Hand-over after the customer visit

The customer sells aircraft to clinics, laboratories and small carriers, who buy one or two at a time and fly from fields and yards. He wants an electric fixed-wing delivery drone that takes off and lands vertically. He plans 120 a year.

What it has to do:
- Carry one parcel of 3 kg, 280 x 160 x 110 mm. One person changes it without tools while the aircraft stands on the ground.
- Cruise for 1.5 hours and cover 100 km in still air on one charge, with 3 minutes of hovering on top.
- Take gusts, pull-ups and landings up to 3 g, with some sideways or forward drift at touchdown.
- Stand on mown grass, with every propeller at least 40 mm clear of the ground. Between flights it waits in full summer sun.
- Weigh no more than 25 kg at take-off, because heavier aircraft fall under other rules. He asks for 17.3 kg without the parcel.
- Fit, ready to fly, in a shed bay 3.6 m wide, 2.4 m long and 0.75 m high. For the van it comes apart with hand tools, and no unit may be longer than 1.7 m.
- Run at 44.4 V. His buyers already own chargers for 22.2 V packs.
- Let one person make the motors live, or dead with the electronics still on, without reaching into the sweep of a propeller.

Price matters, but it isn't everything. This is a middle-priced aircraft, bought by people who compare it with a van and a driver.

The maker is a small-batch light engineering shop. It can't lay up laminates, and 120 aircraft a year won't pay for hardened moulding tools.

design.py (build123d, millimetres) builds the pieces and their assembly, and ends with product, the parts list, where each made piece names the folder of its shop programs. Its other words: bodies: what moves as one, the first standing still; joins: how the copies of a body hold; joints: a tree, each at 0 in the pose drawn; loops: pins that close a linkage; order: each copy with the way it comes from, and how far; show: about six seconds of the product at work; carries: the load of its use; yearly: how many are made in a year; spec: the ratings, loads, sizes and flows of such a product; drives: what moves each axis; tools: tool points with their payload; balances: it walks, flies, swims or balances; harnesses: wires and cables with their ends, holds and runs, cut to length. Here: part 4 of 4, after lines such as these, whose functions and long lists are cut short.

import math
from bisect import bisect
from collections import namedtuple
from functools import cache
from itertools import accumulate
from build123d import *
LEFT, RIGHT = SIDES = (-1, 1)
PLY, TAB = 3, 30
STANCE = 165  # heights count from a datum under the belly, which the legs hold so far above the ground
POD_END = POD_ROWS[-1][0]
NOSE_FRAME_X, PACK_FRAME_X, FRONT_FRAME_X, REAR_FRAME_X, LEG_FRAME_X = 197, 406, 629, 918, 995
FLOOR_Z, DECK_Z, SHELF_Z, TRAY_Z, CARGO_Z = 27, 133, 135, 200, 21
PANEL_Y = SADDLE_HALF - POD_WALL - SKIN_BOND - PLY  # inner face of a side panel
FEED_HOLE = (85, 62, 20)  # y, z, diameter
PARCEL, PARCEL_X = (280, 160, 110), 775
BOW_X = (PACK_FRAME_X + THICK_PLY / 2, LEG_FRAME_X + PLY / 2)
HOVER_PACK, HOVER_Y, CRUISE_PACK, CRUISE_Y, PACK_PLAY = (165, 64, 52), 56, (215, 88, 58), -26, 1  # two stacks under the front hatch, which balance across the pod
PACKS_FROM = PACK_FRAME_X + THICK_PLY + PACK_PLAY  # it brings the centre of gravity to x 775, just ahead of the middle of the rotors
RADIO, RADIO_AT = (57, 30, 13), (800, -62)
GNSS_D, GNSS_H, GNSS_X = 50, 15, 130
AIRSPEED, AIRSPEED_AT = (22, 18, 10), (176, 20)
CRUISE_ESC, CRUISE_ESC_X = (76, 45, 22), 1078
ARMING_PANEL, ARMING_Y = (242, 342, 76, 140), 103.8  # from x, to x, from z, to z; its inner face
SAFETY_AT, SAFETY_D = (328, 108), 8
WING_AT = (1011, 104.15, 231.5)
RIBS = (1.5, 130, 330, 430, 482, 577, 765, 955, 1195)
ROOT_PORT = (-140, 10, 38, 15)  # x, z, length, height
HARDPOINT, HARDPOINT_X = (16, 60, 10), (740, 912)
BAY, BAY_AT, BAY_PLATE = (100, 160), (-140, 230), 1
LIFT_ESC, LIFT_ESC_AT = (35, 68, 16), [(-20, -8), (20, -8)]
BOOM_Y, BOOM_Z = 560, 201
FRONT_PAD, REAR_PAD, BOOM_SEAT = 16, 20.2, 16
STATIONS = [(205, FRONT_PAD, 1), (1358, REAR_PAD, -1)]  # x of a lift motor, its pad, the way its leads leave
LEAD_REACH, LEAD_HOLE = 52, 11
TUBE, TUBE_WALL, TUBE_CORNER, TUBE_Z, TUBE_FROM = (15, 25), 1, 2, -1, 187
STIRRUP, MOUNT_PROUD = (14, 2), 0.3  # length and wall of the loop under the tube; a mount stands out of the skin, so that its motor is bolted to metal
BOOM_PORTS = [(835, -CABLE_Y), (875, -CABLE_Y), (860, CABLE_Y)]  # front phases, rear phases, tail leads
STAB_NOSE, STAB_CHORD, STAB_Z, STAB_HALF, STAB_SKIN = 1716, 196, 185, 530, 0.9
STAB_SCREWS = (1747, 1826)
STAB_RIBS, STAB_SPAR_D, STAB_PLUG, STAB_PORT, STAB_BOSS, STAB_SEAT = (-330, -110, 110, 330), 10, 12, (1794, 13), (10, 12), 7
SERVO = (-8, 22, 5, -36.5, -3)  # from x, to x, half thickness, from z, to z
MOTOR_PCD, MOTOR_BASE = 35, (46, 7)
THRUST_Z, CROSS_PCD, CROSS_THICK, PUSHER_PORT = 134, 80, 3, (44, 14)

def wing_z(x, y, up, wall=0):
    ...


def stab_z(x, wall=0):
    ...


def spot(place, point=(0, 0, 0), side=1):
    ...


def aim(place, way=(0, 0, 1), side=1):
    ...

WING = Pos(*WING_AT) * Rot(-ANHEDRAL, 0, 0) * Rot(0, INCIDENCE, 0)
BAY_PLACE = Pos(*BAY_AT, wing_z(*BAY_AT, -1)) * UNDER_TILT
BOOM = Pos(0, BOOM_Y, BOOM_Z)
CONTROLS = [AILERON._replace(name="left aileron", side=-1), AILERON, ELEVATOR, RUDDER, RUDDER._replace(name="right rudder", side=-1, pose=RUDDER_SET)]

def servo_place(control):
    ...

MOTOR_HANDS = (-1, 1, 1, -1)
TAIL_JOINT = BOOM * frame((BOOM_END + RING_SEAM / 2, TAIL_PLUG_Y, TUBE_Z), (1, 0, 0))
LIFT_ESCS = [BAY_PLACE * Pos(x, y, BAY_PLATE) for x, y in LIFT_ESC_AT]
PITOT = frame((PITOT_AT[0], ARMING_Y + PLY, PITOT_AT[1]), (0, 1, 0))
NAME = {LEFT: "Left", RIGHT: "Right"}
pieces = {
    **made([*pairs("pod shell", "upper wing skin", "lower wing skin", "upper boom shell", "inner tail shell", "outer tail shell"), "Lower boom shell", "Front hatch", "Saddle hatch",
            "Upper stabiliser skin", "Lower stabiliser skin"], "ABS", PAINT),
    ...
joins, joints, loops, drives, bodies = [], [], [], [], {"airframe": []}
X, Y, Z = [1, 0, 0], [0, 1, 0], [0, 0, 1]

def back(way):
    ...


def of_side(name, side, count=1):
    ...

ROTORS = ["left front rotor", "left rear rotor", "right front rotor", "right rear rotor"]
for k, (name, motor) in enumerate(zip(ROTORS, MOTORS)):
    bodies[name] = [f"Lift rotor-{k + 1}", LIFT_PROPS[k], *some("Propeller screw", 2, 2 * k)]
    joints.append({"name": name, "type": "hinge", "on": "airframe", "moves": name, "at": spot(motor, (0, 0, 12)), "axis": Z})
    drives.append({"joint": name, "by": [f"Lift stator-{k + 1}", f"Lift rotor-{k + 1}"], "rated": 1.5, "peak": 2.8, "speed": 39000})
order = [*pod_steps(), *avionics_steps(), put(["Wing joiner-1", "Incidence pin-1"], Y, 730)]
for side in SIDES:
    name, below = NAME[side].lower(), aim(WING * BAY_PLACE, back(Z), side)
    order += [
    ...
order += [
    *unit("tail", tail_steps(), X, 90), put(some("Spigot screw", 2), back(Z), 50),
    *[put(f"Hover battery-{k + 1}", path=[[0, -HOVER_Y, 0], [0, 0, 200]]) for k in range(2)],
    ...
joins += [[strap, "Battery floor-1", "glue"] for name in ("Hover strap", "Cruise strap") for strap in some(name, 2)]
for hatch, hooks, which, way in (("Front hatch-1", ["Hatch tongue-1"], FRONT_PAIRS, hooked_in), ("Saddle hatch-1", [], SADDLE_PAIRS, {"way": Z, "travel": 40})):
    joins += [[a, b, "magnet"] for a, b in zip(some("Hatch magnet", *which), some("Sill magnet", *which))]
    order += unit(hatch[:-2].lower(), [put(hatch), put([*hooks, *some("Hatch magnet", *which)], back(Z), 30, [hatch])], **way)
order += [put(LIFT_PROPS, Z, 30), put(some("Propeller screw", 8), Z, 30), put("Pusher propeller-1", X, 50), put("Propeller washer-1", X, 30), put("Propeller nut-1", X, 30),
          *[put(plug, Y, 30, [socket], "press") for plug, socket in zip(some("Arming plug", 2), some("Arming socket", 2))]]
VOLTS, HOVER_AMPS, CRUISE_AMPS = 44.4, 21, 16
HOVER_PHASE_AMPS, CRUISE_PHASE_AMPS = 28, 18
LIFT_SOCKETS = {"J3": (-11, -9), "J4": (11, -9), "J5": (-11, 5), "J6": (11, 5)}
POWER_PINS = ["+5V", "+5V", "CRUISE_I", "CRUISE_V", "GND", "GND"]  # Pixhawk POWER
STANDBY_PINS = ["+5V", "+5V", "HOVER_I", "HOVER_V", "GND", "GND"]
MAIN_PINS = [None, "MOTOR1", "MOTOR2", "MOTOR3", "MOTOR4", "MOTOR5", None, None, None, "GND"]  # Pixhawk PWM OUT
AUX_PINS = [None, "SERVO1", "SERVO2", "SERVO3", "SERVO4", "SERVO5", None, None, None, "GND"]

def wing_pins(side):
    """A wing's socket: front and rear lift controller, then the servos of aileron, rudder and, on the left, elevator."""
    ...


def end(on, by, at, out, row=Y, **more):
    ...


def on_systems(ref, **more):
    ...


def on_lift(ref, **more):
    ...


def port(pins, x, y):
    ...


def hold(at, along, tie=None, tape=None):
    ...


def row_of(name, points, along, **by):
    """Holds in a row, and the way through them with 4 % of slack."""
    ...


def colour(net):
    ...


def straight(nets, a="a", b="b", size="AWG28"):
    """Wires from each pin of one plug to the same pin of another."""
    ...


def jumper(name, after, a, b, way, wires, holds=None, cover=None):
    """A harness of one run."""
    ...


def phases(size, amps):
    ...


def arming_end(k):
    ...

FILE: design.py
def pod_harnesses():
    hover, cruise = [{f"pack{k + 1}": end(f"{name} battery-{k + 1}", by, (PACKS_FROM, y, 66 + k * pack[2]), back(X), keyed="either pack fits", **rating) for k in range(2)}
                     for name, by, y, pack, rating in (("Hover", "SB50", HOVER_Y, HOVER_PACK, {"amps": 120}), ("Cruise", "XT60", CRUISE_Y, CRUISE_PACK, {}))]
    feed_y, feed_z, _ = FEED_HOLE
    esc_front, esc_back, esc_z = CRUISE_ESC_X - CRUISE_ESC[0] / 2, CRUISE_ESC_X + CRUISE_ESC[0] / 2, DECK_Z + PLY + CRUISE_ESC[2] / 2
    sensor_z = SHELF_Z + PLY + AIRSPEED[2]
    ties, past_cargo = row_of("tie", [(x, 6 - PANEL_Y, feed_z - 6) for x in (704, 843)], X, tie="Side panel-1")
    tapes, along_flank = row_of("tape", [(x, -104, 155) for x in (320, 430, 540)], X, tape="Left pod shell-1")
    low_tapes, past_packs = row_of("flank", [(x, -100, feed_z) for x in (465, 572)], X, tape="Left pod shell-1")
    mounts, over_packs = row_of("mount", [(x, 98, 150) for x in (380, 470, 560)], X, tape="Right pod shell-1")
    bars, along_deck = row_of("bar", [(x, 68, DECK_Z + PLY + 8) for x in (670, 770, 846)], X, tie="Deck-1")
    posts, along_panel = row_of("post", [(x, PANEL_Y - 5.5, 172) for x in (771, 665)], back(X), tape="Side panel-2")
    loop_tapes, loop_way = row_of("tape", [(x, 100, 172) for x in (560, 460, 360)], back(X), tape="Right pod shell-1")
    return [
        {"name": "Hover feed", "after": "Board screw-1",
         "ends": {**hover, "arm": arming_end(0), "plus": on_lift("J1", by="ring M5", out=Y), "minus": on_lift("J2", by="ring M5", out=Y)},
         "holds": {"fork": hold((310, 20, 96), Z), **mounts, **bars, "studs": hold((900, 82, 154), X)},
         "runs": [["pack1", 95, "fork"], ["pack2", 95, "fork"], ["arm", 75, "fork"], {"via": ["fork", 150, [325, 65, 150], *over_packs, 120, *along_deck, 60, "studs"], "cover": "braid"},
                  ["studs", 90, "plus"], ["studs", 70, "minus"]],
         "wires": [["GND", "pack1.1", "minus.1", "AWG6 silicone black", 4 * HOVER_AMPS], ["HOVER_MID", "pack1.2", "arm.1", "AWG6 silicone blue", 4 * HOVER_AMPS],
                   ["HOVER_ARMED", "arm.2", "pack2.1", "AWG6 silicone blue", 4 * HOVER_AMPS], ["HOVER", "pack2.2", "plus.1", "AWG6 silicone red", 4 * HOVER_AMPS]]},
        {"name": "Cruise feed", "after": "Board screw-1", "ends": {**cruise, "board": on_systems("J1")},
         "holds": {"fork": hold((350, -70, 75), [0.4, -0.8, -0.4]), **low_tapes, **ties},
         "runs": [["pack1", 80, "fork"], ["pack2", 100, "fork"],
                  {"via": ["fork", 130, [BOW_X[0], -feed_y, feed_z], *past_packs, 140, [FRONT_FRAME_X, -feed_y, feed_z], *past_cargo, 300, [REAR_FRAME_X, -feed_y, feed_z], [948, -74, DECK_Z],
                           [930, -45, 200], "board"], "cover": "braid"}],
         "wires": [["GND", "pack1.1", "board.1", "AWG12 silicone black", CRUISE_AMPS + 1], ["CRUISE_MID", "pack1.2", "pack2.1", "AWG12 silicone blue", CRUISE_AMPS + 1],
                   ["CRUISE", "pack2.2", "board.2", "AWG12 silicone red", CRUISE_AMPS + 1]]},
        {"name": "Pusher feed", "after": "Board screw-1",
         "ends": {"board": on_systems("J2"), "arm": arming_end(1), "esc": end("Cruise controller-1", "lead", (esc_front, 8, esc_z), back(X), pitch=6)},
         "holds": {"fork": hold((950, 70, 192), Y), **posts, **loop_tapes},
         "runs": [["board", 70, "fork"], ["esc", 130, "fork"], {"via": ["fork", 195, [900, 92, 185], *along_panel, 118, [FRONT_FRAME_X, 80, 174], *loop_way, 115, "arm"], "cover": "braid"}],
         "wires": [["GND", "board.1", "esc.1", "AWG12 silicone black", CRUISE_AMPS], ["PUSHER", "board.2", "arm.1", "AWG12 silicone red", CRUISE_AMPS],
                   ["PUSHER_ARMED", "arm.2", "esc.2", "AWG12 silicone red", CRUISE_AMPS]]},
        jumper("Pusher phases", "Firewall screw-1", end("Cruise controller-1", "bullet", (esc_back, 0, esc_z + 4), X, pitch=8, amps=60, mm2=4),
               end("Cruise stator-1", "lead", (POD_END + CROSS_THICK, 0, THRUST_Z + 20), back(X), pitch=4.7), [49], phases("AWG12", CRUISE_PHASE_AMPS)),
        jumper("Pusher index", "Firewall screw-1", end("Cruise controller-1", "JST GH 3", (esc_back, -17, esc_z - 5), X),
               end("Cruise stator-1", "lead", (POD_END + CROSS_THICK, -20, THRUST_Z), back(X), Z, pitch=0.9), [62], straight(["+5V", "INDEX", "GND"]), cover="twisted"),
        jumper("Pusher signal", "Board screw-1", on_systems("J8"), end("Cruise controller-1", "lead", (esc_front, -14, esc_z), back(X), pitch=1.2), [115, [960, -58, 165], "tape", 55],
               straight(["MOTOR5", "GND"], size="AWG26"), {"tape": hold((1005, -45, DECK_Z + PLY + 1.5), [0.8, 0.6, 0], tape="Deck-1")}, "twisted"),
        jumper("Autopilot power", "Autopilot-1", on_systems("J3"), port(6, 36, -12), [105, [866, -18, 225]], straight(POWER_PINS, size="AWG26")),
        jumper("Standby power", "Autopilot-1", on_lift("J7"), port(6, 36, 12), [160, [905, -26, 180], [870, 8, 226]], straight(STANDBY_PINS, size="AWG26")),
        jumper("Motor signals", "Autopilot-1", on_systems("J4"), port(10, 26, -9), [125, [864, -3, 232]], straight(MAIN_PINS)),
        jumper("Servo signals", "Autopilot-1", on_systems("J5"), port(10, 26, 9), [125, [864, 20, 232]], straight(AUX_PINS)),
        jumper("Radio", "Autopilot-1", port(6, 14, -12), end("Radio-1", "JST GH 6", (RADIO_AT[0] + 22, RADIO_AT[1] + 8, TRAY_Z + PLY + RADIO[2]), Z), [65, [823, -33, 238]],
               straight(["+5V", "TX>RX", "RX>TX", None, None, "GND"])),
        {"name": "Nose sensors", "after": "Autopilot-1",
         "ends": {"gps": port(6, -6, -12), "i2c": port(4, -16, -12), "receiver": end("Satellite receiver-1", "lead", (GNSS_X + GNSS_D / 2, 0, sensor_z + 1), X, pitch=0.9),
                  "sensor": end("Airspeed sensor-1", "JST GH 4", (*AIRSPEED_AT, sensor_z), Z), "safety": port(3, -26, -12),
                  "button": end("Safety button-1", "lead", (SAFETY_AT[0], ARMING_Y + PLY - 14, SAFETY_AT[1]), back(Y), X, pitch=1)},
         "holds": {"nose": hold((225, -25, 160), [0.6, -0.8, 0]), **tapes, "tray": hold((770, -35, TRAY_Z + PLY + 2.5), X, tape="Avionics tray-1")},
         "runs": [["receiver", 85, "nose"], ["sensor", 80, "nose"], ["button", 275, [320, 70, 60], [230, 40, 90], "nose"],
                  {"via": ["nose", 135, *along_flank, 275, [FRONT_FRAME_X, -47, 208], "tray"], "cover": "braid"},
                  ["tray", 70, [798, -28, 232], "gps"], ["tray", 60, [788, -28, 230], "i2c"], ["tray", 55, [780, -26, 230], "safety"]],
         "wires": straight(["+5V", "GPS_TX", "GPS_RX", "SCL", "SDA", "GND"], "gps", "receiver") + straight(["+5V", "SCL", "SDA", "GND"], "i2c", "sensor")
         + straight(["+3V3", None, "SAFETY"], "safety", "button")},
        *[{"name": f"{name} hose", "after": "Airspeed sensor-1", "runs": [["a", 122 + 3 * way, "b"]], "cables": [{"kind": "silicone hose", "d": 3, "from": "a", "to": "b"}],
           "ends": {"a": end("Airspeed sensor-1", "fitting", (AIRSPEED_AT[0] + AIRSPEED[0] / 2, AIRSPEED_AT[1] - 4 * way, sensor_z - 2), X),
                    "b": end("Pitot probe-1", "fitting", spot(PITOT, (1.6 * way, 0, -10)), back(Y), X)}} for name, way in (("Total", -1), ("Static", 1))]]

def side_harnesses(side):
    def w(x, y, z):
        return spot(WING, (x, y, z), side)

    def b(x, y, z):
        return spot(BOOM, (x, y, z), side)

    def t(x, inboard, z):
        return [x, side * (BOOM_Y - inboard), z]

    def on_skin(x, y):
        return w(x, y, wing_z(x, y, -1, 4))

    def servo_end(k):
        place, hand = CONTROLS[k].carrier * servo_place(CONTROLS[k]), CONTROLS[k].side
        return end(f"Servo case-{k + 1}", "JST PH 3", spot(place, (2, 0, SERVO[3]), hand), aim(place, back(Z), hand), aim(place, X, hand))

    def esc_end(k, by, x, way, **more):
        place = WING * LIFT_ESCS[k]
        return end(of_side("Lift controller", side, 2)[k], by, spot(place, (x, way * LIFT_ESC[1] / 2, 11), side), aim(place, (0, way, 0), side), aim(place, X, side), **more)

    def leads(first, count, a, a_first, b):
        """Wires for so many nets of the wing's socket, from the first on; at end a they start at pin a_first."""
        return [[net, f"{a}.{a_first + k}", f"{b}.{k + 1}", f"AWG{26 if first < 5 else 24} {colour(net)}", 0.01 if first < 5 or colour(net) == "white" else 0.5]
                for k, net in enumerate(wing_pins(side)[first - 1:first - 1 + count]) if net]

    def in_bay(way, **more):
        place = WING * BAY_PLACE
        return end(of_side("Bay plate", side)[0], "Nano-Fit 2x3", spot(place, (0, 58, 4.8), side), aim(place, (0, way, 0), side), aim(place, X, side), **more)

    def at_seam(ring, half, way, **more):
        return end(of_side(ring, side)[0], "Micro-Fit 2x3", spot(TAIL_JOINT, side=side), [way, 0, 0], Z, drawn=of_side(half, side)[0], **more)

    def in_stabiliser(out, **more):
        return end("Left stabiliser root-1", "Nano-Fit 3", (STAB_PORT[0], 6 - STAB_HALF, STAB_Z - 2), out, X, **more)

    name, outboard, tube, bay = NAME[side], aim(WING, Y, side), of_side("Boom tube", side)[0], f"@{NAME[side].lower()} bay"
    skin, open_boom, out = f"{name} lower wing skin-1", of_side("Lift motor screw", side, 8)[0], []
    for k, (which, (x, pad, way), (port_x, port_y)) in enumerate(zip(("front", "rear"), STATIONS, BOOM_PORTS)):
        ref, lane = list(LIFT_SOCKETS)[2 * (side > 0) + k], ROOT_PORT[0] + 11 * k
        out.append(jumper(f"{name} {which} lift feed", bay, on_lift(ref, keyed="any socket serves"), esc_end(k, "lead", 2, -1, pitch=5),
                          [380, [930 + 8 * k, side * (55 - 4 * k), 222 - 4 * k], w(lane, -10, ROOT_PORT[1]), w(lane, 10, ROOT_PORT[1]), w(-150 + 35 * k, RIBS[1], 8)],
                          [["GND", "a.1", "b.1", "AWG12 silicone black", HOVER_AMPS], ["LIFT", "a.2", "b.2", "AWG12 silicone red", HOVER_AMPS]]))
        ties, along_tube = row_of("tie", [b(at, -12, TUBE_Z) for at in ((615, 490, 360), (990, 1110, 1235))[k]], [-way, 0, 0], tie=tube)
        out.append(jumper(f"{name} {which} phases", open_boom, esc_end(k, "bullet", 0, 1, pitch=8, amps=60, mm2=4),
                          end(of_side("Lift stator", side, 2)[k], "solder", b(x + way * MOTOR_BASE[0] / 2, 0, pad + MOUNT_PROUD + 4.5), [way * 0.92, -side * 0.38, 0.1], pitch=3.7),
                          [(440, 325)[k], w(port_x - WING_AT[0], RIBS[3], 14 - 2 * k), b(port_x, port_y, BOOM_SEAT), b(port_x - way * 25, port_y, -5), b(HARDPOINT_X[k], -15, -9), *along_tube,
                           (145, 115)[k], b(x + way * LEAD_REACH, port_y, pad)], phases("AWG14", HOVER_PHASE_AMPS), ties, "grey braid"))
    port_x, port_y = BOOM_PORTS[2]
    tapes, along_skin = row_of("tape", [on_skin(x, y) for x, y in ((-142, 512), (-138, 625), (-134, 725), (-130, 860))], outboard, tape=skin)
    out.append({
        "name": f"{name} wing signals", "after": of_side("Sleeve stop", side, 2)[1],
        "ends": {"board": on_systems("J6" if side == LEFT else "J7", after=of_side("Root screw", side, 2)[0]),
                 "front": esc_end(0, "JST PH 2", 12.5, -1, keyed="labelled"), "rear": esc_end(1, "JST PH 2", -10, -1, keyed="labelled"),
                 "aileron": servo_end(side > 0), "boom": in_bay(-1, mates=f"{name} boom signals.a")},
        "holds": {"root": hold(on_skin(-151, 45), outboard, tape=skin), "bay": hold(w(-138, 140, 15), outboard), "past": hold(on_skin(-150, 375), outboard, tape=skin), **tapes},
        "runs": [{"via": ["board", 185, [878, side * 62, 222], w(-151, -10, ROOT_PORT[1]), "root", 100, "bay"], "cover": "braid"},
                 ["bay", 55, "front"], ["bay", 55, "rear"], {"via": ["bay", 155, w(-138, BAY_AT[1], 18), "boom"], "cover": "spiral"},
                 {"via": ["bay", 250, w(-152, BAY_AT[1], 19), w(-152, RIBS[2], 14), "past", 149, w(-151, 456, 14), *along_skin, 150, on_skin(-155, 910), w(-115, RIBS[7], 7), "aileron"], "cover": "twisted"}],
        "wires": leads(1, 2, "board", 1, "front") + leads(3, 2, "board", 3, "rear") + leads(5, 3, "board", 5, "aileron") + leads(8, 6, "board", 8, "boom")})
    ties, along_tube = row_of("tie", [b(at, 10.5, TUBE_Z) for at in (970, 1090, 1200, 1280)], X, tie=tube)
    out.append(jumper(f"{name} boom signals", open_boom, in_bay(1), at_seam("Boom former C", "Tail socket", -1, mates=f"{name} tail signals.boom"),
                      [320, w(-156, RIBS[3], 14), b(port_x, port_y, BOOM_SEAT), b(HARDPOINT_X[1], 15, -8), *along_tube, 150, b(STATIONS[1][0], 20, -4)], leads(8, 6, "a", 1, "b"), ties, "braid"))
    ties, along_tube = row_of("tie", [t(1560, 10.5, 194), t(1680, 10.5, 189)], X, tie=of_side("Tail tube", side)[0])
    trunk = ["boom", 160, t(1460, -14, 205), t(1490, 0, 214), t(1525, 14, 204), *along_tube]
    over_boss, up_fin = t(STAB_SCREWS[0], 9.5, 195), [t(1785, 7.5, 195.5), t(1805, 2, 208), "rudder"]
    tail = {"name": f"{name} tail signals", "after": f"{name} outer tail shell-1", "ends": {"boom": at_seam("Tail former A", "Tail plug", 1, fitted_in_place=True), "rudder": servo_end(3 + (side > 0))},
            "holds": ties, "runs": [{"via": [*trunk, 205, over_boss, *up_fin], "cover": "braid"}], "wires": leads(8, 3, "boom", 1, "rudder")}
    if side == LEFT:
        tail["ends"]["elevator"], tail["holds"]["fork"] = in_stabiliser(back(Y), mates="Elevator lead.a"), hold(t(1764, 10.5, 193.5), X)
        tail["runs"] = [{"via": [*trunk, 86, over_boss, "fork"], "cover": "braid"}, ["fork", 115, *up_fin], ["fork", 50, t(STAB_PORT[0], 18, STAB_Z), "elevator"]]
        tapes, along_skin = row_of("tape", [(STAB_PORT[0], y, STAB_Z - stab_z(STAB_PORT[0], 3)) for y in (-280, -160)], Y, tape="Lower stabiliser skin-1")
        out.append(jumper("Elevator lead", "Stabiliser tub-1", in_stabiliser(Y), servo_end(2),  # its slack lets the plug come out of the root to meet the fin's
                          [340, [1762, -470, STAB_Z], [1828, -420, STAB_Z], [1764, -370, STAB_Z], [STAB_PORT[0], STAB_RIBS[0], STAB_Z], *along_skin, 125,
                           [STAB_PORT[0], STAB_RIBS[1], STAB_Z]], leads(11, 3, "a", 1, "b"), tapes, "twisted"))
        tail["wires"] += leads(11, 3, "boom", 4, "elevator")
    return [*out, tail]


harnesses = pod_harnesses() + side_harnesses(LEFT) + side_harnesses(RIGHT)


def raised(item, key=None):
    """The same joints, loops, steps or harnesses with their points counted from the ground."""
    if isinstance(item, dict):
        return {name: raised(value, name) for name, value in item.items()}
    if not isinstance(item, list):
        return item
    if key in ("at", "runs", "via") and all(isinstance(v, (int, float)) for v in item):
        return [*item[:2], round(item[2] + STANCE, 4)]
    return [raised(value, key) for value in item]


def flight(lift_turns, pusher_turns, roll=0, pitch=0, yaw=0):
    """A moment of the flight: the turns made so far, and the sticks from -1 to 1."""
    sticks = (roll, -roll, pitch, yaw, -yaw)
    return {**{name: 360 * lift_turns * hand for name, hand in zip(ROTORS, MOTOR_HANDS)}, "pusher": 360 * pusher_turns,
            **{c.name: stick * c.throw - c.pose for c, stick in zip(CONTROLS, sticks)}}


product = {
    "name": "Fixed-wing VTOL logistics drone",
    "yearly": 120,
    "pieces": pieces, "bodies": bodies, "joins": joins, "joints": raised(joints), "loops": raised(loops), "drives": drives, "order": raised(order), "harnesses": raised(harnesses),
    "tools": [{"on": "Cargo hatch-1", "at": [PARCEL_X, 0, CARGO_Z + STANCE], "payload_kg": 3}],
    "carries": [{"on": ["Cargo hatch-1"], "newtons": 90}],  # the parcel at 3 g
    "balances": True,
    "show": [
        {"move": flight(3, 0), "seconds": 1.2, "steady": True},
        {"move": flight(5, 2, pitch=-0.5), "seconds": 1, "steady": True},
        {"move": flight(5, 5, 1, -1, 1), "seconds": 1.2, "steady": True},
        {"move": flight(5, 8, -1, 1, -1), "seconds": 1.2, "steady": True},
        {"move": flight(7, 9), "seconds": 0.8, "steady": True},
        {"move": flight(10, 9), "seconds": 1.2, "steady": True}],
    "spec": {"size": [2091, 3200, 493 + STANCE], "volts": VOLTS, "run_hours": 1.5,
             "loads": [{"on": "Lift stator-1", "newtons": 98, "way": Z}, {"on": "Cruise stator-1", "newtons": 72, "way": back(X)}],  # full thrust
             "grams": 17300},
}
